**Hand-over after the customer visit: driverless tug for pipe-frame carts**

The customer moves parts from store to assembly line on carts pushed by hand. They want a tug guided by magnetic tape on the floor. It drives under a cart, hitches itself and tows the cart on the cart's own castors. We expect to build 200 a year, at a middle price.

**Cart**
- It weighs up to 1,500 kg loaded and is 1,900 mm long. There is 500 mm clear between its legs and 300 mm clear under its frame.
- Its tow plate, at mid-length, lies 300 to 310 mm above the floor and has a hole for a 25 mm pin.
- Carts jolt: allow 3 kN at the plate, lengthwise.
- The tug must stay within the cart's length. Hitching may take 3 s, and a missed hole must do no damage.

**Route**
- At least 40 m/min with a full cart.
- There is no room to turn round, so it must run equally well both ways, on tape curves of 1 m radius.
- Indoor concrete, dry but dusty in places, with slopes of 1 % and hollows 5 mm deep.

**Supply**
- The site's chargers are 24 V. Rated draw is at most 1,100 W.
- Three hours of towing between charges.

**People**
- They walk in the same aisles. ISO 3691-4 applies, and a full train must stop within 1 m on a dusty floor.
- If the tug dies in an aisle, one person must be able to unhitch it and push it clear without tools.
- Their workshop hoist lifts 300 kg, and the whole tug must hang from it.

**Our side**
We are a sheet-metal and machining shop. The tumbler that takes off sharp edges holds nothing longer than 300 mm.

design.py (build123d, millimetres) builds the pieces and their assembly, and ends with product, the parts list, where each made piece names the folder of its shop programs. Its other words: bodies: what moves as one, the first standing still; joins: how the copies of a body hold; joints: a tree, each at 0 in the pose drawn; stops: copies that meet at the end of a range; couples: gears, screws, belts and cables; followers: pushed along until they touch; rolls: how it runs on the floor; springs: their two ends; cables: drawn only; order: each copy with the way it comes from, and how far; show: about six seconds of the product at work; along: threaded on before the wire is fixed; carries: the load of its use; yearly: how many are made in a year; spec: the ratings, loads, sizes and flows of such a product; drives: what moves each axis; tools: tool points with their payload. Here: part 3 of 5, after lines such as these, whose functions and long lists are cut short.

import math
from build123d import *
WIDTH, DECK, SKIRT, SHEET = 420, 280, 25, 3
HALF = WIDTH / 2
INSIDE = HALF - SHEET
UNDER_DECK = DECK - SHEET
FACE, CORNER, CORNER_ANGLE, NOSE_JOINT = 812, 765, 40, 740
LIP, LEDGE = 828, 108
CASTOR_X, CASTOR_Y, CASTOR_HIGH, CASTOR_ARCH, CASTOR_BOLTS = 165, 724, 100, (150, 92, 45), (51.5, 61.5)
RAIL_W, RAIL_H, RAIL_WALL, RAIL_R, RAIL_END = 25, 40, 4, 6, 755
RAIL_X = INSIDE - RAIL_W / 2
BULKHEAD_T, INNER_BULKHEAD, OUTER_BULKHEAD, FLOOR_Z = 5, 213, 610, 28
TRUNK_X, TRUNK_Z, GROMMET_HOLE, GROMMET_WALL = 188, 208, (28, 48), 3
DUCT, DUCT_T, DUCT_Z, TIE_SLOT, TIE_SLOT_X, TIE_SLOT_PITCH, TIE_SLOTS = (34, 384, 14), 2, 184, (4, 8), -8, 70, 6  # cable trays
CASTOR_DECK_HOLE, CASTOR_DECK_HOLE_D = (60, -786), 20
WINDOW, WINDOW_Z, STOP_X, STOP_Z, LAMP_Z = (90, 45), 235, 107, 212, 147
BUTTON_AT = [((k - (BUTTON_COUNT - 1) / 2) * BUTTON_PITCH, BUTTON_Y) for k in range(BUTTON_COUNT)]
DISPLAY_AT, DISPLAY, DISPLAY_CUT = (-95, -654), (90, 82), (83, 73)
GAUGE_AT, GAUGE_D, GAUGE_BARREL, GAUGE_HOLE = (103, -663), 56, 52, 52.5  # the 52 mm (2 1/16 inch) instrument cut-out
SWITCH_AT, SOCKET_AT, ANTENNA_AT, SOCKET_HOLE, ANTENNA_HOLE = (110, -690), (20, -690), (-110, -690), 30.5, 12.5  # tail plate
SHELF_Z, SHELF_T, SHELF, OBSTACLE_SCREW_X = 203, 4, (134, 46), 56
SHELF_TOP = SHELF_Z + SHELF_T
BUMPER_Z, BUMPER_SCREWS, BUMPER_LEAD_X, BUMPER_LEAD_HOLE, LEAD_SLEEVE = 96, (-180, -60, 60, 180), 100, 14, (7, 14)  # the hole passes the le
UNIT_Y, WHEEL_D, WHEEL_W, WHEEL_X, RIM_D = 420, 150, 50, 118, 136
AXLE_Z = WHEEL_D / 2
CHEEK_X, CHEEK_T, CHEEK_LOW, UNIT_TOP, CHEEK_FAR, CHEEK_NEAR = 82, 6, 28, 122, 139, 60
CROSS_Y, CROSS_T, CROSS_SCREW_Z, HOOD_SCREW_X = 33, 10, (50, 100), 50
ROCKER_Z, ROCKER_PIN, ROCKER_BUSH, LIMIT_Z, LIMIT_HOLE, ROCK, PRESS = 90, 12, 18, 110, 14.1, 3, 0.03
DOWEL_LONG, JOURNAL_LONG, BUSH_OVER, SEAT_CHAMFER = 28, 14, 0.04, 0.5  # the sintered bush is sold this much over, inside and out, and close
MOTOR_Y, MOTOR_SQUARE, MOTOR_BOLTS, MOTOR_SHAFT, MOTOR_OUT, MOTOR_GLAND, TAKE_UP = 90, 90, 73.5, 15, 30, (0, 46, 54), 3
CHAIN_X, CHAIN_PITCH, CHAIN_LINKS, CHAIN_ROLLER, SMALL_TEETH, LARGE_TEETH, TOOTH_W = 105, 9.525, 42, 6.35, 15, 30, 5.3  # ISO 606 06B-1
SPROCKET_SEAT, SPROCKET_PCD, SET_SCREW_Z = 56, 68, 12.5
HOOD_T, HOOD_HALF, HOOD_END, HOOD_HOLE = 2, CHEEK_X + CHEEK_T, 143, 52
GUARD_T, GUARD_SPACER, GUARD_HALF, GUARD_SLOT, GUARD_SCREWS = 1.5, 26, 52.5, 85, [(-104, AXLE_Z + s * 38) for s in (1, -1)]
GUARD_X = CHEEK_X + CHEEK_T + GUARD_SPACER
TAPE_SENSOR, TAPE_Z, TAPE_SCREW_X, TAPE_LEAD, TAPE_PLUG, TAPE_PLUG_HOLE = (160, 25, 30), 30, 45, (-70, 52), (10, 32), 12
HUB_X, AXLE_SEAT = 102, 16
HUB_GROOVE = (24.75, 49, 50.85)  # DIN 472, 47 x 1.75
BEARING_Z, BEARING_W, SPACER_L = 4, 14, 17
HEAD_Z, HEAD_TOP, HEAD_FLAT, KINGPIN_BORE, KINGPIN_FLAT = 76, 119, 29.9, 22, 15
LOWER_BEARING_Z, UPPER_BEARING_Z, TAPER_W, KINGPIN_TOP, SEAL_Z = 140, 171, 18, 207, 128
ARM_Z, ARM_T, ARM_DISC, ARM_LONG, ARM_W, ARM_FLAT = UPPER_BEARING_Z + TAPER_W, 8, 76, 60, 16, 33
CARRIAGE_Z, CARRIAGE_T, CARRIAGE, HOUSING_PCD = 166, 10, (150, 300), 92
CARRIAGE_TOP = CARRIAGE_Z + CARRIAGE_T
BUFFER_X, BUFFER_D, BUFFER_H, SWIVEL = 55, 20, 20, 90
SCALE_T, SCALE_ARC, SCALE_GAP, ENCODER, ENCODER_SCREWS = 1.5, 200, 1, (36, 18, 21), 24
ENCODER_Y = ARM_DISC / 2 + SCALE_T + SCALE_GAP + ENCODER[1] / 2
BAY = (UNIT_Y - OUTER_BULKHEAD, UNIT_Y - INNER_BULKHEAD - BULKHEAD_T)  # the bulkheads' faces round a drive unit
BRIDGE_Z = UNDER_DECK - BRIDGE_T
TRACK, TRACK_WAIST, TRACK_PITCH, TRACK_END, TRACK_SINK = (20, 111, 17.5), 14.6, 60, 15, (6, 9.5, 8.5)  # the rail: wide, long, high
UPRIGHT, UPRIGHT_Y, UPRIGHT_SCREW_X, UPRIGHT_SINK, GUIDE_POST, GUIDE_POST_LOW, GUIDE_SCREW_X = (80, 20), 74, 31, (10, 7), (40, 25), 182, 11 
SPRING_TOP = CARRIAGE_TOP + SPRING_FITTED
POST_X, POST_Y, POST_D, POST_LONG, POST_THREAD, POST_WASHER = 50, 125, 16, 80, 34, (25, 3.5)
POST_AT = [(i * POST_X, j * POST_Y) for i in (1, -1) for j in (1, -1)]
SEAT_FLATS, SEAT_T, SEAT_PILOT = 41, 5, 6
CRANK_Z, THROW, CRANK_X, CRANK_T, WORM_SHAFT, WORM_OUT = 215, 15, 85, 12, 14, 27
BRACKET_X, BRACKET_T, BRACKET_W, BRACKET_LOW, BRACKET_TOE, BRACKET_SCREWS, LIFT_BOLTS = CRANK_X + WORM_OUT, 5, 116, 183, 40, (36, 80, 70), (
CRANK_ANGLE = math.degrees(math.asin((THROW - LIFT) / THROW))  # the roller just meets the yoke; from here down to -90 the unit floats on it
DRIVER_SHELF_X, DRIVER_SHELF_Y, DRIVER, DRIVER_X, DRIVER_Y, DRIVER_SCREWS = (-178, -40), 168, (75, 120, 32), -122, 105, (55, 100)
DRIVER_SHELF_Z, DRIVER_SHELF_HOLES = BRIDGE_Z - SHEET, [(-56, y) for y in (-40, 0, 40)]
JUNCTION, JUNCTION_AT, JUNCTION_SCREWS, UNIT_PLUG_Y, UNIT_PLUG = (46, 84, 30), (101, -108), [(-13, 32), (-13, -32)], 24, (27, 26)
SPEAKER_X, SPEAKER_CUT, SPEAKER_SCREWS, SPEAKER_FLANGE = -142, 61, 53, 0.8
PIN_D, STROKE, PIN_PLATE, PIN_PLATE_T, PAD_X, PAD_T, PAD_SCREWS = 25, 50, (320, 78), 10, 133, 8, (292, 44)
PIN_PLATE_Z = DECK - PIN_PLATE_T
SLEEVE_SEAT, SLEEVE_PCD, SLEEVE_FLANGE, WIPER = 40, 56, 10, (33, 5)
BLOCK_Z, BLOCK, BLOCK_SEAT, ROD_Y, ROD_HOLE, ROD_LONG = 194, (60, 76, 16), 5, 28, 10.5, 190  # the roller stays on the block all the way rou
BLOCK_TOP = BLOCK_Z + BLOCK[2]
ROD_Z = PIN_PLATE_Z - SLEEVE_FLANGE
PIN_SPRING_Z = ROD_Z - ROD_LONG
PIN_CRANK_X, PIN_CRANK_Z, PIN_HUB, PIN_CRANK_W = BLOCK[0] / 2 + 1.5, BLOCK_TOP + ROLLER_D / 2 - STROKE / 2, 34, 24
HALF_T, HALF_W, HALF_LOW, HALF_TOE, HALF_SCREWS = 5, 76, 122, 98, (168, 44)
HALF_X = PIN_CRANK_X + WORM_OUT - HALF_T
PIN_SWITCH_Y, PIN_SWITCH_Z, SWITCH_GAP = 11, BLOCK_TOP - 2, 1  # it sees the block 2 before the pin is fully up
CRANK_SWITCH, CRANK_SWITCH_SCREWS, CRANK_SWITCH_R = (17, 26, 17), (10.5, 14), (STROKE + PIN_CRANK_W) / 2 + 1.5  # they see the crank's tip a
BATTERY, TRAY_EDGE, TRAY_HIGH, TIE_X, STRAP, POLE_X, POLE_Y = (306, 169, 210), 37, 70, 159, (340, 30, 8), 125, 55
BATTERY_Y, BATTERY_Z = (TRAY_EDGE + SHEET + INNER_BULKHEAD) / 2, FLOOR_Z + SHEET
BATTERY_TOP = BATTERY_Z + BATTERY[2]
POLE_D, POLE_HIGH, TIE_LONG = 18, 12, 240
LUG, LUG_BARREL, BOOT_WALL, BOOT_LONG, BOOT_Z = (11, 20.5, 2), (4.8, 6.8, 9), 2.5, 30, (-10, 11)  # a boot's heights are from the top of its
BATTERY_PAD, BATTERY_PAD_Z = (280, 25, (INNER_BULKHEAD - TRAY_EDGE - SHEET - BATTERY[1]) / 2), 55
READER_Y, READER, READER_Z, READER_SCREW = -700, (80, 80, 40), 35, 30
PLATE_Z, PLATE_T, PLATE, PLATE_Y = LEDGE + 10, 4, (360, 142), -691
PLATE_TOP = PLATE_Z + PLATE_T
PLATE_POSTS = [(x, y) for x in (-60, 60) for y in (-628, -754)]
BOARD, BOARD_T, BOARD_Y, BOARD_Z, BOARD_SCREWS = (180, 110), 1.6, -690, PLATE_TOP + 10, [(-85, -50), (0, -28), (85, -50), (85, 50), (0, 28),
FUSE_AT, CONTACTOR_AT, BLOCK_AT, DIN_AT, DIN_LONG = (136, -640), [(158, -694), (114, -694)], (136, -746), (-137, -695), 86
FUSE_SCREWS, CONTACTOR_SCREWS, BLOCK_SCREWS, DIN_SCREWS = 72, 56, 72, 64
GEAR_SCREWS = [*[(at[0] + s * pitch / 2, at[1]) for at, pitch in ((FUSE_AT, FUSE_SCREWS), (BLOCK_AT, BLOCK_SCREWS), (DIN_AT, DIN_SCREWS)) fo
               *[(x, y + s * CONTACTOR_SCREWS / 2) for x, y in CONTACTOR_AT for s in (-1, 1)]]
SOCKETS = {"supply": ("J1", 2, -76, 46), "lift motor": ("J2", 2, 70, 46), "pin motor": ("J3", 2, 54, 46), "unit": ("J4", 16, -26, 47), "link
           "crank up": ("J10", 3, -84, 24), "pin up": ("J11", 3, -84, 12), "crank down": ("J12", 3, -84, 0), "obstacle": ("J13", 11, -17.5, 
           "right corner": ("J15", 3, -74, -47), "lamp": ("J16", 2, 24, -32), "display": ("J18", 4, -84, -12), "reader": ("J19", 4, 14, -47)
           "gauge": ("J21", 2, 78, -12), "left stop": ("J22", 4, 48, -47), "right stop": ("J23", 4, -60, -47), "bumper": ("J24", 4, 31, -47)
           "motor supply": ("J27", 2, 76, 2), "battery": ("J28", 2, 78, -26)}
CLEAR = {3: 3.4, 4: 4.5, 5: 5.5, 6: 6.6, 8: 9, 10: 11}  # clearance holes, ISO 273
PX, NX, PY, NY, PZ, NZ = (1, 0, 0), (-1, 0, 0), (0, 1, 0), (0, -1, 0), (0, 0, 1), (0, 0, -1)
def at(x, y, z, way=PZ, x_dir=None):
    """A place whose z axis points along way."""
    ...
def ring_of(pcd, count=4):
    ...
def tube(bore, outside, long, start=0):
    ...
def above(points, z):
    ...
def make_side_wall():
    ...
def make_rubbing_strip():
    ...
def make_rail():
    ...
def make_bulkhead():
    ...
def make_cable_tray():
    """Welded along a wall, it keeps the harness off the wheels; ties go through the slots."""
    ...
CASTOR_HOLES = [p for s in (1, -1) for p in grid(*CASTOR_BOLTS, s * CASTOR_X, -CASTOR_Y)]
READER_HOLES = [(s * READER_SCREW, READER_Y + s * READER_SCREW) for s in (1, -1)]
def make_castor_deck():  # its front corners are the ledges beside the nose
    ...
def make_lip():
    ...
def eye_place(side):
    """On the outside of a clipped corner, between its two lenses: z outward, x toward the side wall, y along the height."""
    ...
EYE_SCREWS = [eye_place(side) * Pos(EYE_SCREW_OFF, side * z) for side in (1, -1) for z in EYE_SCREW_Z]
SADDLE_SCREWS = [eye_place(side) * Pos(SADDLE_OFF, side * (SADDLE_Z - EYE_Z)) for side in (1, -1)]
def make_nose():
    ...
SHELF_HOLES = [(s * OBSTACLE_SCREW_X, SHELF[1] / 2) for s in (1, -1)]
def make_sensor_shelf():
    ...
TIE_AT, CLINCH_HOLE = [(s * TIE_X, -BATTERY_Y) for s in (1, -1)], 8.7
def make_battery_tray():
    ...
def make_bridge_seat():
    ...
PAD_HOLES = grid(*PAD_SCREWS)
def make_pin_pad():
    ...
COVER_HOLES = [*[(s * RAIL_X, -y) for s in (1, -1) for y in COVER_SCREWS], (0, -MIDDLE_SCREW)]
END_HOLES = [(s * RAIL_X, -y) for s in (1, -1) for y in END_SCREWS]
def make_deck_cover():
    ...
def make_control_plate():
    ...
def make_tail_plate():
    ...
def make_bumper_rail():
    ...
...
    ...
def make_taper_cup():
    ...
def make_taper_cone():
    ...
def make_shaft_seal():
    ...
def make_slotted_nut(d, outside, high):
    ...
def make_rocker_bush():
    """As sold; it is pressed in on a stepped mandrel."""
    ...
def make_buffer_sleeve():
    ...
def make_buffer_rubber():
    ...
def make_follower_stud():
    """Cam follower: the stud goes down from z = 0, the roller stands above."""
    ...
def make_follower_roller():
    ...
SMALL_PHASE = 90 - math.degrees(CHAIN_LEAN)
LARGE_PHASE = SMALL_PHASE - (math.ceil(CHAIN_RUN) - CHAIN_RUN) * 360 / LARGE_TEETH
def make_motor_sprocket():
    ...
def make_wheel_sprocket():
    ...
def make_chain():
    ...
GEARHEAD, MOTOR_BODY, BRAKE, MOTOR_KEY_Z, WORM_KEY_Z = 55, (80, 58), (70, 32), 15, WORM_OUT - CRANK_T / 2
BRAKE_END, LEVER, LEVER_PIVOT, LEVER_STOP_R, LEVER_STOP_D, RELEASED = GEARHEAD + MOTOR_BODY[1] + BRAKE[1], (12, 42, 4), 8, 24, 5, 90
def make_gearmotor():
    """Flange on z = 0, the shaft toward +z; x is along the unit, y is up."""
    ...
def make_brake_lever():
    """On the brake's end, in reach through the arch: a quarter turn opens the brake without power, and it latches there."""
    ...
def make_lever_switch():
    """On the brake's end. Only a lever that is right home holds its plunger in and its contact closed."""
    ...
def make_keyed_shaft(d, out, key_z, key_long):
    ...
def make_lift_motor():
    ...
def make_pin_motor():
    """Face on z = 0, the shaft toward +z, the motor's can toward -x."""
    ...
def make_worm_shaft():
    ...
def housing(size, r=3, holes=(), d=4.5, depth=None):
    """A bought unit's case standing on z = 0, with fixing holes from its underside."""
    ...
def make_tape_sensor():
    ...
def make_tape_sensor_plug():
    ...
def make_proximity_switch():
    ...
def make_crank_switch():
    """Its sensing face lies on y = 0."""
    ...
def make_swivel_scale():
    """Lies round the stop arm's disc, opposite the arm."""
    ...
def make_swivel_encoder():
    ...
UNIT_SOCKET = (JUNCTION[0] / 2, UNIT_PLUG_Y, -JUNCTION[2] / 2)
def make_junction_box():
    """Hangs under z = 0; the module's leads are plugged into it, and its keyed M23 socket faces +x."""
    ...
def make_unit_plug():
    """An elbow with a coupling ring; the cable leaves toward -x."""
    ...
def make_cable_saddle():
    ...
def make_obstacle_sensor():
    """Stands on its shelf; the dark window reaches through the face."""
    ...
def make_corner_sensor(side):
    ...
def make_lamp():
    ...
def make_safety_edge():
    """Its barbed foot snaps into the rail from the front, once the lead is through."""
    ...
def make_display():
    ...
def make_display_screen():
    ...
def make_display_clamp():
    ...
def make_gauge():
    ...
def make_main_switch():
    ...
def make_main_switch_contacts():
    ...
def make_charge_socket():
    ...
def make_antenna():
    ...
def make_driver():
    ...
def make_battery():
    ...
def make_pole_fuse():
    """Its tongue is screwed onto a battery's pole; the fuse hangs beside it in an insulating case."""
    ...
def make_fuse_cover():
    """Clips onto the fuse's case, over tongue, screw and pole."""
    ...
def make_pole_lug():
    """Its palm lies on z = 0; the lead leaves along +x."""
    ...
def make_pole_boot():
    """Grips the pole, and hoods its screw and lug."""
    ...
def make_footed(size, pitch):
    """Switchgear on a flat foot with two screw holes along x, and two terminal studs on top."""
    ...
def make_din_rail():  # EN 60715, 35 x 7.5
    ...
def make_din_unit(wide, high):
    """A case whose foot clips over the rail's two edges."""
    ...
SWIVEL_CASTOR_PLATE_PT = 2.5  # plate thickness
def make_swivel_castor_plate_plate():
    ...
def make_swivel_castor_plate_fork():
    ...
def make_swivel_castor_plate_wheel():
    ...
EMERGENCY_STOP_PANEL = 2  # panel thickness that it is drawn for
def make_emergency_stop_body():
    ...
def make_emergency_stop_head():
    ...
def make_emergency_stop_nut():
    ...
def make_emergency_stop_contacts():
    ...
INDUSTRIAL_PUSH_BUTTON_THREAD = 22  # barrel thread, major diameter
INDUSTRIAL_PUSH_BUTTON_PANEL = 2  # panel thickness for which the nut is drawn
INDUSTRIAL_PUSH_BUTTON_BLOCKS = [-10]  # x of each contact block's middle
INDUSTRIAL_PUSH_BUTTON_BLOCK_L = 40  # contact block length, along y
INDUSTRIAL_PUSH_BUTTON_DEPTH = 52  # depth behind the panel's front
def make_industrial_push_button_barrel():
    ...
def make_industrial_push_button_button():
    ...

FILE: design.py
def make_industrial_push_button_nut():
    with BuildPart() as nut:
        with BuildSketch(Plane.XY.offset(-INDUSTRIAL_PUSH_BUTTON_PANEL)):
            Circle(14)
            with PolarLocations(14, 12):
                Circle(1, mode=Mode.SUBTRACT)  # grips for the ring spanner
            Circle(INDUSTRIAL_PUSH_BUTTON_THREAD / 2 + 0.05, mode=Mode.SUBTRACT)
        extrude(amount=-5)
    return nut.part


def make_industrial_push_button_blocks():
    with BuildPart() as blocks:
        with BuildSketch(Plane.XY.offset(-14)):
            RectangleRounded(30, INDUSTRIAL_PUSH_BUTTON_BLOCK_L, 2)  # collar that clips on the barrel
        extrude(amount=-10)
        with Locations((0, 0, -14)):
            Cylinder(INDUSTRIAL_PUSH_BUTTON_THREAD / 2 + 0.05, 8, mode=Mode.SUBTRACT)
        with Locations(*[(x, 0, -12 - INDUSTRIAL_PUSH_BUTTON_DEPTH / 2) for x in INDUSTRIAL_PUSH_BUTTON_BLOCKS]):
            Box(9.6, INDUSTRIAL_PUSH_BUTTON_BLOCK_L - 2, INDUSTRIAL_PUSH_BUTTON_DEPTH - 24)
        with Locations(*[(x, s * (INDUSTRIAL_PUSH_BUTTON_BLOCK_L / 2 - 6), -INDUSTRIAL_PUSH_BUTTON_DEPTH) for x in INDUSTRIAL_PUSH_BUTTON_BLOCKS for s in (-1, 1)]):
            Cylinder(3.3, 8, mode=Mode.SUBTRACT)  # terminal screws
        with Locations(*[(x, s * (INDUSTRIAL_PUSH_BUTTON_BLOCK_L / 2 - 6), -INDUSTRIAL_PUSH_BUTTON_DEPTH + 3) for x in INDUSTRIAL_PUSH_BUTTON_BLOCKS for s in (-1, 1)]):
            Cylinder(2.8, 2.4)
            Box(6, 0.8, 1.2, align=(Align.CENTER, Align.CENTER, Align.MAX), mode=Mode.SUBTRACT)
    return blocks.part


SPEAKER_FRAME_W = 66  # frame's width, both ways
SPEAKER_FRAME_DEEP = 33  # depth behind the flange
SPEAKER_FRAME_CUT = 61  # cut-out
SPEAKER_FRAME_PITCH = 53  # between the screw holes, both ways
SPEAKER_FRAME_HOLE = 3.6  # screw hole
SPEAKER_FRAME_TRAY = 19  # basket depth
SPEAKER_FRAME_MAG = 45  # magnet diameter
SPEAKER_FRAME_MAG_T = 8  # magnet thickness
SPEAKER_FRAME_MAG_ID = 22  # magnet's hole
SPEAKER_FRAME_PLATE = 3  # thickness of each steel plate at the magnet


def make_speaker_frame_frame():
    a, b = SPEAKER_FRAME_CUT / 2 - 1.5, min(SPEAKER_FRAME_MAG / 2 + 3, SPEAKER_FRAME_CUT / 2 - 2)
    with BuildPart() as frame:
        with BuildSketch(Plane.XZ):  # 0.8 mm sheet, pressed to a bowl
            with BuildLine():
                Polyline((0, -SPEAKER_FRAME_TRAY), (b, -SPEAKER_FRAME_TRAY), (a + 0.9, 0), (a + 0.9, 0.8), (a, 0.8), (b - 0.9, -SPEAKER_FRAME_TRAY + 0.8), (0, -SPEAKER_FRAME_TRAY + 0.8), close=True)
            make_face()
        revolve(axis=Axis.Z)
        with PolarLocations((a + b) / 2, 4):
            with Locations((0, 0, -SPEAKER_FRAME_TRAY * 0.48)):
                Box(12, SPEAKER_FRAME_CUT * 0.42, SPEAKER_FRAME_TRAY * 0.5, mode=Mode.SUBTRACT)  # windows behind the cone
        with BuildSketch():
            with BuildSketch(mode=Mode.PRIVATE) as rounds:
                Circle(SPEAKER_FRAME_W / 2)
                with GridLocations(SPEAKER_FRAME_PITCH, SPEAKER_FRAME_PITCH, 2, 2):
                    Circle(SPEAKER_FRAME_HOLE)
            make_hull(rounds.sketch.edges())
            Circle(a, mode=Mode.SUBTRACT)
            with GridLocations(SPEAKER_FRAME_PITCH, SPEAKER_FRAME_PITCH, 2, 2):
                Circle(SPEAKER_FRAME_HOLE / 2, mode=Mode.SUBTRACT)
        extrude(amount=0.8)
        with Locations((0, 0, -SPEAKER_FRAME_TRAY), (0, 0, -SPEAKER_FRAME_TRAY - SPEAKER_FRAME_PLATE - SPEAKER_FRAME_MAG_T)):
            Cylinder(SPEAKER_FRAME_MAG / 2 - 1, SPEAKER_FRAME_PLATE, align=(Align.CENTER, Align.CENTER, Align.MAX))
        with Locations((0, 0, -SPEAKER_FRAME_TRAY)):
            Cylinder(SPEAKER_FRAME_MAG_ID / 2 - 2, SPEAKER_FRAME_DEEP - SPEAKER_FRAME_TRAY, align=(Align.CENTER, Align.CENTER, Align.MAX))  # the pole
    return frame.part


def make_speaker_frame_magnet():
    with BuildPart() as magnet:
        with Locations((0, 0, -SPEAKER_FRAME_TRAY - SPEAKER_FRAME_PLATE)):
            Cylinder(SPEAKER_FRAME_MAG / 2, SPEAKER_FRAME_MAG_T, align=(Align.CENTER, Align.CENTER, Align.MAX))
            Cylinder(SPEAKER_FRAME_MAG_ID / 2, SPEAKER_FRAME_MAG_T, align=(Align.CENTER, Align.CENTER, Align.MAX), mode=Mode.SUBTRACT)
        chamfer(magnet.edges().filter_by(GeomType.CIRCLE), 0.5)
    return magnet.part


def make_speaker_frame_cone():
    a, c, low, roll = SPEAKER_FRAME_CUT / 2 - 1.5, SPEAKER_FRAME_MAG_ID / 2 - 1.4, -SPEAKER_FRAME_TRAY + 2.5, 0.08 * SPEAKER_FRAME_W
    with BuildPart() as cone:
        with BuildSketch(Plane.XZ):  # edge, half-round roll, cone and dust cap: one curve drawn twice, 0.4 mm apart
            with BuildLine():
                for z in (0.8, 1.2):
                    Line((a + 1.5, z), (a - 0.5, z))
                    ThreePointArc((a - 0.5, z), (a - 0.5 - roll / 2, z + 0.35 * roll), (a - 0.5 - roll, z))
                    Line((a - 0.5 - roll, z), (c, low + z))
                    ThreePointArc((c, low + z), (c / 2, low + z + 0.26 * c), (0, low + z + 0.35 * c))
                Line((a + 1.5, 0.8), (a + 1.5, 1.2))
                Line((0, low + 0.35 * c + 0.8), (0, low + 0.35 * c + 1.2))
            make_face()
        revolve(axis=Axis.Z)
        with BuildSketch(Plane.XY.offset(0.8)):  # the card ring that holds the edge down
            Circle(SPEAKER_FRAME_W / 2 - 0.5)
            Circle(a + 0.5, mode=Mode.SUBTRACT)
            with GridLocations(SPEAKER_FRAME_PITCH, SPEAKER_FRAME_PITCH, 2, 2):
                Circle(SPEAKER_FRAME_HOLE, mode=Mode.SUBTRACT)
        extrude(amount=1.2)
    return cone.part


def make_speaker_frame_terminals():
    inner = SPEAKER_FRAME_MAG / 2 - 0.9
    long = min(SPEAKER_FRAME_CUT / 2 - 0.8, SPEAKER_FRAME_MAG / 2 + 8) - inner  # so that the tags pass the cut-out
    with BuildPart() as terminals:
        with Locations((0, -inner, -SPEAKER_FRAME_TRAY)):
            Box(10, 2.8, 1, align=(Align.CENTER, Align.MAX, Align.MAX))  # fibre board under the bowl's floor
        with Locations((-3, -inner, -SPEAKER_FRAME_TRAY - 1), (3, -inner, -SPEAKER_FRAME_TRAY - 1)):
            Box(2.4, long, 0.5, align=(Align.CENTER, Align.MAX, Align.MAX))
    return terminals.part


# ================================================================ where each copy stands
ENDS = [Location(), Rot(0, 0, 180)]
NOSE, TAIL = ENDS
UNITS = [end * Pos(0, -UNIT_Y, 0) for end in ENDS]


def ends(*places):
    return [end * place for end in ENDS for place in places]


def units(*places):
    return [unit * place for unit in UNITS for place in places]


def sides(*places):
    """Once for each side of each drive unit."""
    return units(*ends(*places))


def below(points, z):
    return [at(x, y, z, NZ) for x, y in points]


CHAIN_AT = at(CHAIN_X, -MOTOR_Y, AXLE_Z, NX)
SMALL_AT, LARGE_AT = CHAIN_AT * Rot(0, 0, SMALL_PHASE), CHAIN_AT * Pos(MOTOR_Y, 0) * Rot(0, 0, LARGE_PHASE)
SHAFT_AT, HUB_AT = SMALL_AT * at(0, 0, CHAIN_X - CHEEK_X, NZ), LARGE_AT * at(0, 0, CHAIN_X - HUB_X, NZ)
BEARINGS_AT = [HUB_AT * Pos(0, 0, z) for z in (BEARING_Z, BEARING_Z + BEARING_W + SPACER_L)]
AXLE_ENDS = [at(CHEEK_X, 0, AXLE_Z, NX), at(HUB_X + HUB_GROOVE[1], 0, AXLE_Z, PX)]
TAPERS_AT = [at(0, 0, LOWER_BEARING_Z + TAPER_W, NZ), at(0, 0, UPPER_BEARING_Z)]
CRANK_AT = at(CRANK_X, 0, CRANK_Z, PX) * Rot(0, 0, CRANK_ANGLE)
PIN_CRANK_AT = at(PIN_CRANK_X, 0, PIN_CRANK_Z, PX) * Rot(0, 0, 90)

LIFT_SHAFT_AT, PIN_SHAFT_AT = (crank * at(0, 0, WORM_OUT, NZ, NX) for crank in (CRANK_AT, PIN_CRANK_AT))
WORM_KEY_AT = at(WORM_SHAFT / 2 - 3, 0, WORM_KEY_Z, PX, PZ)
PIN_MOTOR_AT = at(HALF_X + HALF_T, 0, PIN_CRANK_Z, NX, PZ)
GEARMOTOR_AT = at(CHEEK_X, -MOTOR_Y, AXLE_Z, PX)
JUNCTION_TOP = at(*JUNCTION_AT, BRIDGE_Z)
UNIT_PLUG_AT = JUNCTION_TOP * at(*UNIT_SOCKET, PX)
CASTORS = [(i * CASTOR_X, j * CASTOR_Y) for j in (-1, 1) for i in (1, -1)]
CASTORS_AT = [Pos(x, y, CASTOR_HIGH) * Rot(0, 0, -90) for x, y in CASTORS]
STOPS_AT = ends(*[at(s * STOP_X, -FACE, STOP_Z, NY) for s in (1, -1)])
BUTTONS_AT = above(BUTTON_AT, DECK)
BUMPER_AT = Pos(0, -LIP, BUMPER_Z) * Rot(0, 0, 180)
SPEAKER_AT = Pos(SPEAKER_X, 0, BRIDGE_Z)
RELAY_X, CONVERTER_X, RADIO_X, RELAY, CONVERTER, RADIO = DIN_AT[0] - 31.5, DIN_AT[0], DIN_AT[0] + 31.5, (22.5, 70), (40, 60), (22.5, 60)
POLES = ends(*[at(s * POLE_X, POLE_Y - BATTERY_Y, BATTERY_TOP + POLE_HIGH) for s in (-1, 1)])  # the last one carries the fuse
LUGS_AT = [pole * Rot(0, 0, 90) for pole in POLES[:-1]]
FUSE, CONTACTOR, TERMINALS = (56, 26, 22), (44, 40, 55), (56, 24, 30)

AT = {
    "Side wall": ends(Pos(INSIDE, 0, 0)),
    "Rubbing strip": ends(Pos(HALF, 0, DECK)),
    "Rail": ends(Pos(RAIL_X, 0, UNDER_DECK - RAIL_H / 2)),
    "Bulkhead": ends(Pos(0, -INNER_BULKHEAD, 0), Pos(0, -OUTER_BULKHEAD, 0)),
    "Castor deck": ends(Pos(0, 0, CASTOR_HIGH)),
    "Lip": ends(Pos(0, SHEET - LIP, 0)),
    "Nose": ENDS,
    "Sensor shelf": ends(Pos(0, SHEET - FACE, SHELF_Z)),
    "Battery tray": ENDS,
    "Bridge seat": units(*[Pos(0, y, BRIDGE_Z) * turn for y, turn in zip(BAY, ENDS)]),
    "Cable tray": ends(*[Pos(INSIDE, s * (UNIT_Y - sum(BAY) / 2), DUCT_Z) for s in (-1, 0, 1)]),
    "Pin pad": ends(Pos(0, 0, PIN_PLATE_Z)),
    "Deck cover": ends(Pos(0, 0, DECK)),
    "Control plate": [Pos(0, 0, DECK)],
    "Tail plate": [TAIL * Pos(0, 0, DECK)],
    "Deck screw": ends(*above(COVER_HOLES + END_HOLES, DECK)),
    "Bumper rail": ends(BUMPER_AT),
    "Safety edge": ends(BUMPER_AT),
    "Bumper screw": ends(*[at(x, -LIP - 2, BUMPER_Z, NY) for x in BUMPER_SCREWS]),
    "Bulkhead grommet": ends(*[at(s * TRUNK_X, -y, TRUNK_Z, NY) for y in (INNER_BULKHEAD, OUTER_BULKHEAD) for s in (1, -1)]),
    "Deck grommet": ends(at(*CASTOR_DECK_HOLE, CASTOR_HIGH)),
    "Castor plate": CASTORS_AT,
    "Castor fork": CASTORS_AT,
    "Castor wheel": CASTORS_AT,
    "Castor screw": ends(*below(CASTOR_HOLES, CASTOR_HIGH - SWIVEL_CASTOR_PLATE_PT)),
    # drive units
    "Side plate": sides(Pos(CHEEK_X, 0, 0)),
    "Cross plate": sides(Pos(0, CROSS_Y, 0)),
    "Side plate screw": sides(*[at(CHEEK_X + CHEEK_T, y, z, PX) for y, z in CHEEK_SCREWS]),
    "Rocker bush": sides(at(0, CROSS_Y, ROCKER_Z, NY)),
    "Rocker pin": sides(at(0, CROSS_Y + CROSS_T - DOWEL_LONG, ROCKER_Z, PY)),
    "Limit pin": sides(at(0, CROSS_Y + CROSS_T - DOWEL_LONG, LIMIT_Z, PY)),
    "Axle": sides(at(CHEEK_X + CHEEK_T, 0, AXLE_Z, PX)),
    "Axle washer": sides(AXLE_ENDS[0]),
    "Axle collar": sides(AXLE_ENDS[1]),
    "Axle nut": sides(*[end * Pos(0, 0, thick) for end, thick in zip(AXLE_ENDS, (2.5, COLLAR_T))]),
    "Wheel hub": sides(HUB_AT),
    "Tyre": sides(HUB_AT),
    "Wheel bearing inner ring": sides(*BEARINGS_AT),
    "Wheel bearing outer ring": sides(*BEARINGS_AT),
    "Inner spacer": sides(BEARINGS_AT[0] * Pos(0, 0, BEARING_W)),
    "Outer spacer": sides(BEARINGS_AT[0] * Pos(0, 0, BEARING_W)),
    "Hub circlip": sides(HUB_AT * Pos(0, 0, HUB_GROOVE[1])),
    "Wheel sprocket": sides(LARGE_AT),
    "Sprocket screw": sides(*[LARGE_AT * place for place in above(ring_of(SPROCKET_PCD), TOOTH_W / 2)]),
    "Gearmotor": sides(GEARMOTOR_AT),
    "Brake lever": sides(GEARMOTOR_AT * Pos(0, 0, -BRAKE_END)),
    "Lever switch": sides(GEARMOTOR_AT * Pos(0, 0, -BRAKE_END)),
    "Gearmotor shaft": sides(SHAFT_AT),
    "Motor washer": sides(*[at(CHEEK_X + CHEEK_T, y, z, PX) for y, z in MOTOR_SCREWS]),
    "Motor bolt": sides(*[at(CHEEK_X + CHEEK_T + 1.6, y, z, PX) for y, z in MOTOR_SCREWS]),
    "Motor key": sides(SHAFT_AT * at(MOTOR_SHAFT / 2 - 3, 0, MOTOR_KEY_Z, PX, PZ)),
    "Motor sprocket": sides(SMALL_AT),
    "Sprocket set screw": sides(SMALL_AT * at(MOTOR_SHAFT / 2 + 2 + 6, 0, SET_SCREW_Z, PX)),
    "Chain": sides(CHAIN_AT),
    "Guard spacer": sides(*[at(CHEEK_X + CHEEK_T, y, z, PX) for y, z in GUARD_SCREWS]),
    "Chain guard": sides(NOSE),
    "Guard screw": sides(*[at(GUARD_X + GUARD_T, y, z, PX) for y, z in GUARD_SCREWS]),
    "Hood half": sides(NOSE),
    "Hood screw": sides(*above(HOOD_HOLES, HOOD_TOP)),
    "Tape sensor": sides(at(0, -HOOD_END, TAPE_SCREW_Z, NY)),
    "Tape sensor plug": sides(at(TAPE_LEAD[0], -HOOD_END, TAPE_LEAD[1], PY)),
    "Tape sensor screw": sides(*[at(s * TAPE_SCREW_X, HOOD_T - HOOD_END, TAPE_SCREW_Z, PY) for s in (1, -1)]),
    "Kingpin": UNITS,
    "Bearing housing": UNITS,
    "Kingpin bearing cup": units(*TAPERS_AT),
    "Kingpin bearing cone": units(*TAPERS_AT),
    "Kingpin seal": units(Pos(0, 0, SEAL_Z)),
    "Stop arm": units(Pos(0, 0, ARM_Z)),
    "Swivel scale": units(Pos(0, 0, ARM_Z)),
    "Arm set screw": units(Pos(0, 0, ARM_Z) * ARM_SCREW_HOLE * Pos(0, 0, KINGPIN_FLAT + 16 - ARM_FLAT)),
    "Kingpin nut": units(Pos(0, 0, ARM_Z + ARM_T)),
    # suspension and lifts
    "Carriage": units(Pos(0, 0, CARRIAGE_Z)),
    "Housing screw": units(*above(HOUSING_HOLES, CARRIAGE_TOP)),
    "Buffer sleeve": units(*above(BUFFER_AT, CARRIAGE_TOP)),
    "Buffer screw": units(*above(BUFFER_AT, CARRIAGE_TOP + BUFFER_H)),
    "Buffer rubber": units(*above(BUFFER_AT, CARRIAGE_TOP)),
    "Swivel encoder": units(Pos(0, ENCODER_Y, CARRIAGE_TOP)),
    "Encoder screw": units(*above(ENCODER_HOLES, CARRIAGE_TOP + ENCODER[2])),
    "Guide post": sides(NOSE),
    "Guide post screw": units(*above(GUIDE_POST_HOLES, UNDER_DECK)),
    "Guide rail": sides(TRACK_AT),
    "Guide rail screw": sides(*[place * Pos(0, 0, TRACK[2] - TRACK_SINK[2]) for place in TRACK_HOLES]),
    "Guide block": sides(RUNNER_AT),
    "Guide block screw": sides(*[place * Pos(0, 0, -UPRIGHT_SINK[1]) for place in RUNNER_HOLES]),
    "Guide upright": sides(NOSE),
    "Upright washer": units(*below(UPRIGHT_HOLES, CARRIAGE_Z)),
    "Upright screw": units(*below(UPRIGHT_HOLES, CARRIAGE_Z - 1.6)),
    "Spring post": units(*above(POST_AT, BRIDGE_Z)),
    "Spring seat": units(*above(POST_AT, SPRING_TOP)),
    "Spring seat nut": units(*above(POST_AT, SPRING_TOP + SEAT_T)),
    "Spring cup": units(*above(POST_AT, CARRIAGE_Z)),
    "Suspension spring": units(*above(POST_AT, CARRIAGE_TOP)),
    "Post screw": units(*above(POST_AT, UNDER_DECK)),
    "Post washer": units(*below(POST_AT, BRIDGE_Z - POST_LONG)),
    "Post washer screw": units(*below(POST_AT, BRIDGE_Z - POST_LONG - POST_WASHER[1])),
    "Bridge": units(Pos(0, 0, BRIDGE_Z)),
    "Bridge screw": units(*above(BRIDGE_HOLES, UNDER_DECK)),
    "Yoke": units(Pos(CARRIAGE[0] / 2, 0, 0)),
    "Yoke screw": units(*[Pos(CARRIAGE[0] / 2, 0, 0) * place for place in YOKE_HOLES]),
    "Lift bracket": UNITS,
    "Bracket screw": units(*above(BRACKET_HOLES, UNDER_DECK)),
    "Lift motor": units(at(BRACKET_X, 0, CRANK_Z, NX, NY)),
    "Lift motor shaft": units(LIFT_SHAFT_AT),
    "Lift motor screw": units(*LIFT_MOTOR_HOLES),
    "Lift key": units(LIFT_SHAFT_AT * WORM_KEY_AT),
    "Lift crank": units(CRANK_AT),
    "Lift set screw": units(CRANK_AT * at(-WORM_SHAFT / 2 - 2 - 12, 0, CRANK_T / 2, NX)),
    "Lift follower stud": units(CRANK_AT * at(THROW, 0, 0, NZ)),
    "Lift follower roller": units(CRANK_AT * at(THROW, 0, 0, NZ)),
    "Lift follower nut": units(CRANK_AT * at(THROW, 0, CRANK_T, PZ, PY)),
    "Lift switch": units(*[place * Pos(0, 0, CRANK_X + CRANK_T + SWITCH_GAP - BRACKET_X) for place in LIFT_SWITCH_HOLES]),
    "Lift switch nut": units(*LIFT_SWITCH_HOLES),
    "Junction box": units(JUNCTION_TOP),
    "Junction box screw": units(*above(JUNCTION_HOLES, UNDER_DECK)),
    "Unit plug": units(UNIT_PLUG_AT),
    "Driver shelf": units(Pos(0, 0, DRIVER_SHELF_Z)),
    "Shelf screw": units(*below(DRIVER_SHELF_HOLES, DRIVER_SHELF_Z)),
    "Motor driver": units(*below([(DRIVER_X, s * DRIVER_Y) for s in (1, -1)], DRIVER_SHELF_Z)),
    "Driver screw": units(*above(DRIVER_HOLES, BRIDGE_Z)),
    **{f"Speaker {part}": units(SPEAKER_AT) for part in ("frame", "magnet", "cone", "terminals")},
    "Speaker screw": units(*above(SPEAKER_HOLES, BRIDGE_Z + SPEAKER_FLANGE)),
    # tow pin
    "Pin plate": [Pos(0, 0, PIN_PLATE_Z)],
    "Pin plate screw": above(PAD_HOLES, DECK),
    "Pin sleeve": [Pos(0, 0, PIN_PLATE_Z)],
    "Sleeve screw": above(SLEEVE_HOLES, DECK),
    "Pin wiper": [Pos(0, 0, DECK - WIPER[1])],
    "Tow pin": [Pos(0, 0, BLOCK_TOP - BLOCK_SEAT)],
    "Pin block": [Pos(0, 0, BLOCK_Z)],
    "Pin screw": [at(0, 0, BLOCK_Z, NZ)],
    "Spring rod": above(ROD_AT, ROD_Z),
    "Pin spring": above(ROD_AT, PIN_SPRING_Z),
    "Rod washer": below(ROD_AT, PIN_SPRING_Z),
    "Rod nut": below(ROD_AT, PIN_SPRING_Z - 1.6),
    "Pin frame half": ENDS,
    "Frame half screw": above(HALF_HOLES, DECK),
    "Pin motor": [PIN_MOTOR_AT],
    "Pin motor shaft": [PIN_SHAFT_AT],
    "Pin key": [PIN_SHAFT_AT * WORM_KEY_AT],
    "Pin motor screw": PIN_MOTOR_HOLES,
    "Pin crank": [PIN_CRANK_AT],
    "Pin set screw": [PIN_CRANK_AT * at(-WORM_SHAFT / 2 - 2 - 8, 0, CRANK_T / 2, NX)],
    "Pin follower stud": [PIN_CRANK_AT * at(STROKE / 2, 0, 0, NZ)],
    "Pin follower roller": [PIN_CRANK_AT * at(STROKE / 2, 0, 0, NZ)],
    "Pin follower nut": [PIN_CRANK_AT * at(STROKE / 2, 0, CRANK_T)],
    "Crank switch": CRANK_SWITCHES,
    "Crank switch screw": [place * Pos(0, 0, CRANK_SWITCH[2]) for place in CRANK_SWITCH_HOLES],
    "Pin switch": [TAIL * at(BLOCK[0] / 2 + SWITCH_GAP, PIN_SWITCH_Y, PIN_SWITCH_Z, PX)],
    "Pin switch nut": [TAIL * PIN_SWITCH_HOLE],
    # faces and controls
    "Obstacle sensor": ends(Pos(0, SHEET - FACE, SHELF_TOP)),
    "Obstacle sensor screw": ends(*above([(x, y + SHEET - FACE) for x, y in SHELF_HOLES], SHELF_TOP + 4)),
    "Left corner sensor": ends(eye_place(1) * Pos(0, 0, -SHEET)),
    "Right corner sensor": ends(eye_place(-1) * Pos(0, 0, -SHEET)),
    "Corner sensor screw": ends(*EYE_SCREWS),
    "Cable saddle": ends(*[place * at(0, 0, -SHEET, NZ) for place in SADDLE_SCREWS]),
    "Saddle screw": ends(*SADDLE_SCREWS),
    "Lamp": ends(at(0, -FACE, LAMP_Z, NY)),
    "Lamp nut": ends(at(0, SHEET - FACE, LAMP_Z, PY)),
    **{f"Stop button {part}": STOPS_AT for part in ("body", "head", "contacts")},
    "Stop button nut": [place * Pos(0, 0, EMERGENCY_STOP_PANEL - SHEET) for place in STOPS_AT],
    **{f"Button {part}": BUTTONS_AT for part in ("barrel", "contacts")},
    "Button nut": [place * Pos(0, 0, INDUSTRIAL_PUSH_BUTTON_PANEL - SHEET) for place in BUTTONS_AT],
    "Green button cap": BUTTONS_AT[:1], "Red button cap": BUTTONS_AT[1:2], "Yellow button cap": BUTTONS_AT[2:3], "Blue button cap": BUTTONS_AT[3:],
    "Display": [at(*DISPLAY_AT, DECK)],
    "Display screen": [at(*DISPLAY_AT, DECK + 4.5)],
    "Display clamp": [at(*DISPLAY_AT, UNDER_DECK)],
    "Battery gauge": [at(*GAUGE_AT, DECK)],
    "Gauge nut": [at(*GAUGE_AT, UNDER_DECK, NZ)],
    "Main switch": [TAIL * at(*SWITCH_AT, DECK)],
    "Main switch nut": [TAIL * at(*SWITCH_AT, UNDER_DECK, NZ)],
    "Main switch contacts": [TAIL * at(*SWITCH_AT, DECK - 12, NZ)],
    "Charge socket": [TAIL * at(*SOCKET_AT, DECK)],
    "Charge socket nut": [TAIL * at(*SOCKET_AT, UNDER_DECK, NZ)],
    "Antenna": [TAIL * at(*ANTENNA_AT, DECK)],
    "Antenna nut": [TAIL * at(*ANTENNA_AT, UNDER_DECK, NZ)],
    # supply and electrics
    "Battery": ends(Pos(0, -BATTERY_Y, BATTERY_Z)),
    "Battery pad": ends(at(0, -TRAY_EDGE - SHEET, BATTERY_PAD_Z, NY), at(0, -INNER_BULKHEAD, BATTERY_PAD_Z, PY)),
    "Battery strap": ends(Pos(0, -BATTERY_Y, BATTERY_TOP)),
    "Clinch nut": ends(*below(TIE_AT, FLOOR_Z)),
    "Tie rod": ends(*above(TIE_AT, FLOOR_Z - 4 + TIE_LONG)),
    "Tie rod sleeve": ends(*above(TIE_AT, BATTERY_Z)),
    "Main fuse": POLES[-1:],
    "Main fuse cover": POLES[-1:],
    "Pole lug": LUGS_AT,
    "Pole boot": LUGS_AT,
    "Pole screw": [pole * Pos(0, 0, LUG[2]) for pole in POLES],
    "Tie washer": ends(*above(TIE_AT, BATTERY_TOP + STRAP[2])),
    "Tie nut": ends(*above(TIE_AT, BATTERY_TOP + STRAP[2] + 1.6)),
    "Tag reader": [Pos(0, READER_Y, READER_Z)],
    "Reader spacer": above(READER_HOLES, READER_Z + READER[2]),
    "Reader screw": below(READER_HOLES, READER_Z),
    "Plate standoff": ends(*above(PLATE_POSTS, LEDGE)),
    "Electrical plate": ends(Pos(0, 0, PLATE_Z)),
    "Plate screw": ends(*above(PLATE_POSTS, PLATE_TOP)),
    "Board standoff": ends(*above(BOARD_HOLES, PLATE_TOP)),
    "Control board": ends(Pos(0, BOARD_Y, BOARD_Z)),
    "Board screw": ends(*above(BOARD_HOLES, BOARD_Z + BOARD_T)),
    "Control fuse": [TAIL * at(*FUSE_AT, PLATE_TOP)],
    "Contactor": [TAIL * at(*point, PLATE_TOP, PZ, PY) for point in CONTACTOR_AT],
    "Distribution block": [TAIL * at(*BLOCK_AT, PLATE_TOP)],
    "DIN rail": [TAIL * at(*DIN_AT, PLATE_TOP)],
    "Switchgear screw": [TAIL * at(*point, PLATE_TOP + (1 if k in (4, 5) else 3)) for k, point in enumerate(GEAR_SCREWS)],
    "Safety relay": [TAIL * at(RELAY_X, DIN_AT[1], PLATE_TOP)],
    "Converter": [TAIL * at(CONVERTER_X, DIN_AT[1], PLATE_TOP)],
    "Radio": [TAIL * at(RADIO_X, DIN_AT[1], PLATE_TOP)],
}
# Every screw, rod and spacer bolt that goes into a tapped hole is set with medium thread locker, except the deck's and the poles'.
SCREWS = {"Deck screw": "ISO10642 M4x8", "Bumper screw": "ISO7380 M3x6", "Castor screw": "ISO4762 M8x12", "Side plate screw": "ISO4762 M6x20", "Sprocket screw": "ISO7380 M5x16",
          "Guard screw": "ISO7380 M4x8", "Sprocket set screw": "ISO4026 M5x6", "Hood screw": "ISO7380 M5x12", "Tape sensor screw": "ISO7380 M4x8", "Housing screw": "ISO4762 M6x20",
          "Encoder screw": "ISO4762 M3x30", "Yoke screw": "ISO10642 M6x20", "Bracket screw": "ISO10642 M5x16", "Lift motor screw": "ISO10642 M5x12", "Lift set screw": "ISO4026 M5x12",
          "Shelf screw": "ISO7380 M6x12", "Driver screw": "ISO7380 M4x8", "Speaker screw": "ISO7380 M3x6", "Pin plate screw": "ISO10642 M8x20", "Sleeve screw": "ISO10642 M5x20",
          "Pin screw": "ISO4762 M8x25", "Frame half screw": "ISO10642 M5x16", "Pin motor screw": "ISO10642 M5x12", "Pin set screw": "ISO4026 M5x8", "Obstacle sensor screw": "ISO7380 M4x8",
          "Corner sensor screw": "ISO7380 M3x8", "Reader screw": "ISO4762 M5x70", "Plate screw": "ISO7380 M5x10", "Board screw": "ISO7380 M3x6", "Switchgear screw": "ISO7380 M4x8",
          "Post screw": "ISO10642 M8x20", "Buffer screw": "ISO4762 M8x30", "Pole screw": "ISO7380 M6x10", "Post washer screw": "ISO10642 M5x12",
          "Bridge screw": "ISO10642 M6x20", "Junction box screw": "ISO10642 M4x16", "Crank switch screw": "ISO4762 M3x20", "Saddle screw": "ISO7380 M3x8", "Arm set screw": "ISO4026 M4x16",
          "Guide post screw": "ISO10642 M8x20", "Guide rail screw": "ISO4762 M5x20", "Guide block screw": "ISO4762 M5x16", "Upright screw": "ISO4762 M8x25"}


def copies(name, piece=None):
    piece = piece or make_screw(SCREWS[name])
    return [place * piece for place in AT[name]]


if __name__ == "__main__":
    assembly = Compound(children=[
        *copies("Side wall", make_side_wall()),  # Side wall
        *copies("Rubbing strip", make_rubbing_strip()),  # Rubbing strip
        *copies("Rail", make_rail()),  # Rail
        *copies("Bulkhead", make_bulkhead()),  # Bulkhead
        *copies("Castor deck", make_castor_deck()),  # Castor deck
        *copies("Lip", make_lip()),  # Lip
        *copies("Nose", make_nose()),  # Nose
        *copies("Sensor shelf", make_sensor_shelf()),  # Sensor shelf
        *copies("Battery tray", make_battery_tray()),  # Battery tray
        *copies("Bridge seat", make_bridge_seat()),  # Bridge seat
        *copies("Cable tray", make_cable_tray()),  # Cable tray
        *copies("Pin pad", make_pin_pad()),  # Pin pad
        *copies("Deck cover", make_deck_cover()),  # Deck cover
        *copies("Control plate", make_control_plate()),  # Control plate
        *copies("Tail plate", make_tail_plate()),  # Tail plate
        *copies("Deck screw"),  # Deck screw
        *copies("Bumper rail", make_bumper_rail()),  # Bumper rail
        *copies("Safety edge", make_safety_edge()),  # Safety edge
        *copies("Bumper screw"),  # Bumper screw
        *copies("Bulkhead grommet", make_oval_grommet()),  # Bulkhead grommet
        *copies("Deck grommet", make_grommet(CASTOR_DECK_HOLE_D, 15, LEDGE - CASTOR_HIGH)),  # Deck grommet
        *copies("Castor plate", make_swivel_castor_plate_plate()),  # Castor plate
        *copies("Castor fork", make_swivel_castor_plate_fork()),  # Castor fork
        *copies("Castor wheel", make_swivel_castor_plate_wheel()),  # Castor wheel
        *copies("Castor screw"),  # Castor screw
        *copies("Side plate", make_side_plate()),  # Side plate
        *copies("Cross plate", make_cross_plate()),  # Cross plate
        *copies("Side plate screw"),  # Side plate screw
        *copies("Rocker bush", make_rocker_bush()),  # Rocker bush
        *copies("Rocker pin", make_rocker_pin()),  # Rocker pin
        *copies("Limit pin", make_dowel(ROCKER_PIN, DOWEL_LONG)),  # Limit pin
        *copies("Axle", make_axle()),  # Axle
        *copies("Axle washer", tube(13, 24, 2.5)),  # Axle washer
        *copies("Axle collar", make_axle_collar()),  # Axle collar
        *copies("Axle nut", make_nut(12, 18, 10.8, 3.6)),  # Axle nut
        *copies("Wheel hub", make_wheel_hub()),  # Wheel hub
        *copies("Tyre", make_tyre()),  # Tyre
        *copies("Wheel bearing inner ring", tube(20, 28.6, BEARING_W)),  # Wheel bearing inner ring
        *copies("Wheel bearing outer ring", tube(28.7, 47, BEARING_W)),  # Wheel bearing outer ring
        *copies("Inner spacer", make_inner_spacer()),  # Inner spacer
        *copies("Outer spacer", make_outer_spacer()),  # Outer spacer
        *copies("Hub circlip", make_circlip(41, 2 * HUB_GROOVE[0], 1.75, 7.3)),  # Hub circlip
        *copies("Wheel sprocket", make_wheel_sprocket()),  # Wheel sprocket
        *copies("Sprocket screw"),  # Sprocket screw
        *copies("Gearmotor", make_gearmotor()),  # Gearmotor
        *copies("Gearmotor shaft", make_keyed_shaft(MOTOR_SHAFT, MOTOR_OUT, MOTOR_KEY_Z, 20)),  # Gearmotor shaft
        *copies("Brake lever", make_brake_lever()),  # Brake lever
        *copies("Lever switch", make_lever_switch()),  # Lever switch
        *copies("Motor washer", tube(6.4, 12, 1.6)),  # Motor washer
        *copies("Motor bolt", make_hexagon_bolt(6, 16, 10, 4)),  # Motor bolt
        *copies("Motor key", make_key(20)),  # Motor key
        *copies("Motor sprocket", make_motor_sprocket()),  # Motor sprocket
        *copies("Sprocket set screw"),  # Sprocket set screw
        *copies("Chain", make_chain()),  # Chain
        *copies("Guard spacer", make_standoff(4, 7, GUARD_SPACER, 5, 10)),  # Guard spacer
        *copies("Chain guard", make_chain_guard()),  # Chain guard
        *copies("Guard screw"),  # Guard screw
        *copies("Hood half", make_hood_half()),  # Hood half
        *copies("Hood screw"),  # Hood screw
        *copies("Tape sensor", make_tape_sensor()),  # Tape sensor
        *copies("Tape sensor plug", make_tape_sensor_plug()),  # Tape sensor plug
        *copies("Tape sensor screw"),  # Tape sensor screw
        *copies("Kingpin", make_kingpin()),  # Kingpin
        *copies("Bearing housing", make_bearing_housing()),  # Bearing housing
        *copies("Kingpin bearing cup", make_taper_cup()),  # Kingpin bearing cup
        *copies("Kingpin bearing cone", make_taper_cone()),  # Kingpin bearing cone
        *copies("Kingpin seal", make_shaft_seal()),  # Kingpin seal
        *copies("Stop arm", make_stop_arm()),  # Stop arm
        *copies("Swivel scale", make_swivel_scale()),  # Swivel scale
        *copies("Arm set screw"),  # Arm set screw
        *copies("Kingpin nut", make_slotted_nut(35, 52, 8)),  # Kingpin nut
        *copies("Carriage", make_carriage()),  # Carriage
        *copies("Housing screw"),  # Housing screw
        *copies("Buffer sleeve", make_buffer_sleeve()),  # Buffer sleeve
        *copies("Buffer screw"),  # Buffer screw
        *copies("Buffer rubber", make_buffer_rubber()),  # Buffer rubber
        *copies("Swivel encoder", make_swivel_encoder()),  # Swivel encoder
        *copies("Encoder screw"),  # Encoder screw
        *copies("Guide post", make_guide_post()),  # Guide post
        *copies("Guide post screw"),  # Guide post screw
        *copies("Guide rail", make_guide_rail()),  # Guide rail
        *copies("Guide rail screw"),  # Guide rail screw
        *copies("Guide block", make_guide_block()),  # Guide block
        *copies("Guide block screw"),  # Guide block screw
        *copies("Guide upright", make_guide_upright()),  # Guide upright
        *copies("Upright washer", tube(8.4, 16, 1.6)),  # Upright washer
        *copies("Upright screw"),  # Upright screw

        *copies("Spring post", make_spring_post()),  # Spring post
        *copies("Spring seat", make_spring_seat()),  # Spring seat
        *copies("Spring seat nut", make_nut(POST_D, 24, 8)),  # Spring seat nut
        *copies("Spring cup", make_spring_cup()),  # Spring cup
        *copies("Suspension spring", make_suspension_spring()),  # Suspension spring
        *copies("Post screw"),  # Post screw
        *copies("Post washer", make_post_washer()),  # Post washer
        *copies("Post washer screw"),  # Post washer screw
        *copies("Bridge", make_bridge()),  # Bridge
        *copies("Bridge screw"),  # Bridge screw
        *copies("Yoke", make_yoke()),  # Yoke
        *copies("Yoke screw"),  # Yoke screw
        *copies("Lift bracket", make_lift_bracket()),  # Lift bracket
        *copies("Bracket screw"),  # Bracket screw
        *copies("Lift motor", make_lift_motor()),  # Lift motor
        *copies("Lift motor shaft", make_worm_shaft()),  # Lift motor shaft
        *copies("Lift motor screw"),  # Lift motor screw
        *copies("Lift key", make_key(CRANK_T, round_ends=False)),  # Lift key
        *copies("Lift crank", make_lift_crank()),  # Lift crank
        *copies("Lift set screw"),  # Lift set screw
        *copies("Lift follower stud", make_follower_stud()),  # Lift follower stud
        *copies("Lift follower roller", make_follower_roller()),  # Lift follower roller
        *copies("Lift follower nut", make_nut(8, 13, 6.8)),  # Lift follower nut
        *copies("Lift switch", make_proximity_switch()),  # Lift switch
        *copies("Lift switch nut", make_nut(8, 13, 4)),  # Lift switch nut
        *copies("Junction box", make_junction_box()),  # Junction box
        *copies("Junction box screw"),  # Junction box screw
        *copies("Unit plug", make_unit_plug()),  # Unit plug
        *copies("Driver shelf", make_driver_shelf()),  # Driver shelf
        *copies("Shelf screw"),  # Shelf screw
        *copies("Motor driver", make_driver()),  # Motor driver
        *copies("Driver screw"),  # Driver screw
        *copies("Speaker frame", make_speaker_frame_frame()),  # Speaker frame
        *copies("Speaker magnet", make_speaker_frame_magnet()),  # Speaker magnet
        *copies("Speaker cone", make_speaker_frame_cone()),  # Speaker cone
        *copies("Speaker terminals", make_speaker_frame_terminals()),  # Speaker terminals
        *copies("Speaker screw"),  # Speaker screw
        *copies("Pin plate", make_pin_plate()),  # Pin plate
        *copies("Pin plate screw"),  # Pin plate screw
        *copies("Pin sleeve", make_pin_sleeve()),  # Pin sleeve
        *copies("Sleeve screw"),  # Sleeve screw
        *copies("Pin wiper", tube(PIN_D, *WIPER)),  # Pin wiper
        *copies("Tow pin", make_tow_pin()),  # Tow pin
        *copies("Pin block", make_pin_block()),  # Pin block
        *copies("Pin screw"),  # Pin screw
        *copies("Spring rod", make_spring_rod()),  # Spring rod
        *copies("Pin spring", make_pin_spring()),  # Pin spring
        *copies("Rod washer", tube(8.4, 16, 1.6)),  # Rod washer
        *copies("Rod nut", make_nut(8, 13, 6.8, 2.4)),  # Rod nut
        *copies("Pin frame half", make_pin_frame_half()),  # Pin frame half
        *copies("Frame half screw"),  # Frame half screw
        *copies("Pin motor", make_pin_motor()),  # Pin motor
        *copies("Pin motor shaft", make_worm_shaft()),  # Pin motor shaft
        *copies("Pin key", make_key(CRANK_T, round_ends=False)),  # Pin key
        *copies("Pin motor screw"),  # Pin motor screw
        *copies("Pin crank", make_pin_crank()),  # Pin crank
        *copies("Pin set screw"),  # Pin set screw
        *copies("Pin follower stud", make_follower_stud()),  # Pin follower stud
        *copies("Pin follower roller", make_follower_roller()),  # Pin follower roller
        *copies("Pin follower nut", make_nut(8, 13, 6.8)),  # Pin follower nut
        *copies("Crank switch", make_crank_switch()),  # Crank switch
        *copies("Crank switch screw"),  # Crank switch screw
        *copies("Pin switch", make_proximity_switch()),  # Pin switch
        *copies("Pin switch nut", make_nut(8, 13, 4)),  # Pin switch nut
        *copies("Obstacle sensor", make_obstacle_sensor()),  # Obstacle sensor
        *copies("Obstacle sensor screw"),  # Obstacle sensor screw
        *copies("Left corner sensor", make_corner_sensor(1)),  # Left corner sensor
        *copies("Right corner sensor", make_corner_sensor(-1)),  # Right corner sensor
        *copies("Corner sensor screw"),  # Corner sensor screw
        *copies("Cable saddle", make_cable_saddle()),  # Cable saddle
        *copies("Saddle screw"),  # Saddle screw
        *copies("Lamp", make_lamp()),  # Lamp
        *copies("Lamp nut", make_nut(22, 27, 6)),  # Lamp nut
        *copies("Stop button body", make_emergency_stop_body()),  # Stop button body
        *copies("Stop button head", make_emergency_stop_head()),  # Stop button head
        *copies("Stop button contacts", make_emergency_stop_contacts()),  # Stop button contacts
        *copies("Stop button nut", make_emergency_stop_nut()),  # Stop button nut
        *copies("Button barrel", make_industrial_push_button_barrel()),  # Button barrel
        *copies("Button contacts", make_industrial_push_button_blocks()),  # Button contacts
        *copies("Button nut", make_industrial_push_button_nut()),  # Button nut
        *copies("Green button cap", make_industrial_push_button_button()),  # Green button cap
        *copies("Red button cap", make_industrial_push_button_button()),  # Red button cap
        *copies("Yellow button cap", make_industrial_push_button_button()),  # Yellow button cap
        *copies("Blue button cap", make_industrial_push_button_button()),  # Blue button cap
        *copies("Display", make_display()),  # Display
        *copies("Display screen", make_display_screen()),  # Display screen
        *copies("Display clamp", make_display_clamp()),  # Display clamp
        *copies("Battery gauge", make_gauge()),  # Battery gauge
        *copies("Gauge nut", tube(GAUGE_BARREL, GAUGE_BARREL + 10, 8)),  # Gauge nut
        *copies("Main switch", make_main_switch()),  # Main switch
        *copies("Main switch nut", make_nut(22, 27, 6)),  # Main switch nut
        *copies("Main switch contacts", make_main_switch_contacts()),  # Main switch contacts
        *copies("Charge socket", make_charge_socket()),  # Charge socket
        *copies("Charge socket nut", make_nut(30, 36, 6)),  # Charge socket nut
        *copies("Antenna", make_antenna()),  # Antenna
        *copies("Antenna nut", make_nut(12, 17, 4)),  # Antenna nut
        *copies("Battery", make_battery()),  # Battery
        *copies("Battery pad", housing(BATTERY_PAD, 1)),  # Battery pad
        *copies("Battery strap", make_battery_strap()),  # Battery strap
        *copies("Clinch nut", make_clinch_nut()),  # Clinch nut
        *copies("Tie rod", tube(0, 6, TIE_LONG, -TIE_LONG)),  # Tie rod
        *copies("Tie rod sleeve", tube(6, 2 * TIE_X - BATTERY[0], BATTERY[2])),  # Tie rod sleeve
        *copies("Main fuse", make_pole_fuse()),  # Main fuse
        *copies("Main fuse cover", make_fuse_cover()),  # Main fuse cover
        *copies("Pole lug", make_pole_lug()),  # Pole lug
        *copies("Pole boot", make_pole_boot()),  # Pole boot
        *copies("Pole screw"),  # Pole screw
        *copies("Tie washer", tube(6.4, 12, 1.6)),  # Tie washer
        *copies("Tie nut", make_nut(6, 10, 5.2, 1.8)),  # Tie nut
        *copies("Tag reader", housing(READER, 8, [(x, y - READER_Y) for x, y in READER_HOLES], CLEAR[5])),  # Tag reader
        *copies("Reader spacer", tube(5.3, 12, 25)),  # Reader spacer
        *copies("Reader screw"),  # Reader screw
        *copies("Plate standoff", make_standoff(5, 8, 10, 8, 8.5)),  # Plate standoff
        *copies("Electrical plate", make_electrical_plate()),  # Electrical plate
        *copies("Plate screw"),  # Plate screw
        *copies("Board standoff", make_standoff(3, 5.5, 10, 6, 6)),  # Board standoff
        *copies("Control board", make_control_board()),  # Control board
        *copies("Board screw"),  # Board screw
        *copies("Control fuse", make_footed(FUSE, FUSE_SCREWS)),  # Control fuse
        *copies("Contactor", make_footed(CONTACTOR, CONTACTOR_SCREWS)),  # Contactor
        *copies("Distribution block", make_footed(TERMINALS, BLOCK_SCREWS)),  # Distribution block
        *copies("DIN rail", make_din_rail()),  # DIN rail
        *copies("Switchgear screw"),  # Switchgear screw
        *copies("Safety relay", make_din_unit(*RELAY)),  # Safety relay
        *copies("Converter", make_din_unit(*CONVERTER)),  # Converter
        *copies("Radio", make_din_unit(*RADIO)),  # Radio
    ])


# ================================================================ cables
# Rails: 24 V battery (2 x 12 V, 100 Ah) -> 80 A fuse on the pole -> main switch, in 10 mm2; the charge socket joins ahead of the switch.
#   Drive rail, 24 V, 42 A rated, 84 A for seconds: main switch -> contactor 1 -> contactor 2 -> distribution block. From there a 50 A fuse and two 6 mm2 cores
#   go to each pair of drivers (21 A, 42 A for seconds), and a 5 A fuse and 2 x 1 mm2 to J27 of each board, which feeds its lift and pin bridges, each through its own thermal cut-out.
#   Control rail, 24 V, 3 A: main switch -> 7.5 A fuse -> converter -> safety relay and J1 of both boards; each board makes its own 5 V and 3.3 V.
#   Battery sense: 7.5 A fuse -> J28 of the tail's board -> resettable fuse -> link -> gauge, and a divider to each controller, which calls for charging at 23 V and parks at 22 V.
# Each gearmotor (10.5 A, 21 A peak) has a 25 A driver; one torsion-rated cable through the kingpin carries phases, Hall signals, the brake (0.3 A) and the lever switch's two cores,
#   which pass from the driver's plug straight on to the junction box. The cable lies free for 0.4 m, in a bow round the guide, which takes the swivel and the suspension's travel.
# The RS-485 lines of J4, J18 and J19 each have a TVS array at their socket.
# At each end's board: J2 lift motor (2.2 A, limit 3.5), J4 the unit plug (CAN, torque-off A and B and brake supply of the drivers; both lever switches in series; tape sensors and swivel encoder;
#   lift switches; speaker), J5 link to the other board (CAN, battery sense; field lines, crossed), J13 scanner (outputs and field lines), J14 and J15 corner sensors, J16 lamp,
#   J22 and J23 stop buttons, J24 safety edge, J25 safety relay.
#   Nose only: J3 pin motor (1.7 A, limit 2.9), J10 and J12 crank switches, which end each half turn, J11 pin switch, J18 display, J19 tag reader, J20 buttons, J21 gauge. Tail only: J18 radio, J28.
# Stop circuit: scanners, edges and buttons in two channels, the levers and the charge socket's pilot in pulse-tested loops. It crosses the boards on plain tracks.
#   Each of them opens the drivers' torque-off inputs and the brakes' own supply, so the brakes close whatever the motors feed back; the loaded train stops in 0.8 m at a friction of 0.4.
#   Lifts and pin stay live, so that the tug can be unhitched, raised and pushed clear; only a stop button drops both contactors too.
#   After a scanner's stop the relay closes by itself, 2 s after the field is clear. After any other it needs the yellow button, all four levers home, and the mirror contacts of dropped contactors closed.
#   Without any power, the four brake levers free the wheels, and the pin can be pressed down against its springs.
# Scanner fields: each controller works out direction and speed from its own unit's wheels and the floor tags, and sets three lines to both scanners, the nose's true and the tail's inverted.
#   A scanner whose pairs disagree stops the tug. One pair gives the direction: the trailing scanner has no field. Two pairs give the leading one's, ahead of the bumper x wide:
#   to 0.75 m/s 1.2 x 0.9 m and to 0.3 m/s 0.3 x 0.9 m, which cover the cart; with the pin down, to 0.3 m/s, 0.3 x 0.46 m, which passes between its legs; to 0.1 m/s 0.05 x 0.42 m, to dock.
# The harness is tied down in the trays. Each lead to an end plate lies in a loop across its bay, so that the plate lifts 250 mm and turns over onto the deck behind it, still wired.
END_NAMES, SIDE_NAMES = ("front", "rear"), ("left", "right")
LANES = [(TRUNK_X + i * 5, TRUNK_Z + j * 4.5) for j in (3, 1, -1, -3) for i in (-1, 1)]  # from the top down; the odd ones lie at the wall
BAY_Y, PLUG_Z, DRIVER_Z = -OUTER_BULKHEAD - 34, BOARD_Z + 8, DRIVER_SHELF_Z - DRIVER[2]
RED, BLACK, GREY, YELLOW = "red rubber", "black rubber", "grey rubber", "yellow rubber"


def on(place, *points, body="frame"):
    return [(body, (place * Pos(*point)).position) for point in points]


def cable(d, finish, *stretches):
    """Straight runs between the points, joined by bends of a little over three diameters' radius."""
    stops = [stop for stretch in stretches for stop in stretch]
    points = [point for _, point in stops]
    ways = [(b - a).normalized() for a, b in zip(points, points[1:])]
    cuts = [0, *[3.3 * d * math.tan(math.radians(u.get_angle(v)) / 2) for u, v in zip(ways, ways[1:])], 0]
    room = [min(1, ((b - a).length - 0.5) / (cuts[k] + cuts[k + 1] + 1e-6)) for k, (a, b) in enumerate(zip(points, points[1:]))]
    through = [(*stops[0], ways[0])]
    for k in range(1, len(stops) - 1):
        cut = cuts[k] * min(room[k - 1], room[k])
        through += [(stops[k][0], points[k] - ways[k - 1] * cut, ways[k - 1]), (stops[k][0], points[k] + ways[k] * cut, ways[k])][:2 if cut > 0.2 else 1]
    through.append((*stops[-1], ways[-1]))
    return {"d": d, "finish": finish, "through": [[body, [round(v, 2) for v in point], [round(v, 3) for v in way]] for body, point, way in through]}


def lane(k, side, *ys):
    return [(side * LANES[k][0], y, LANES[k][1]) for y in ys]


def plug(name, z, pole=None):
    """Down from the height z into a socket of the board."""
    _, poles, x, y = SOCKETS[name]
    x += 2.5 * ((poles - 1) / 2 if pole is None else pole)
    return [(x, BOARD_Y + y, z), (x, BOARD_Y + y, PLUG_Z)]
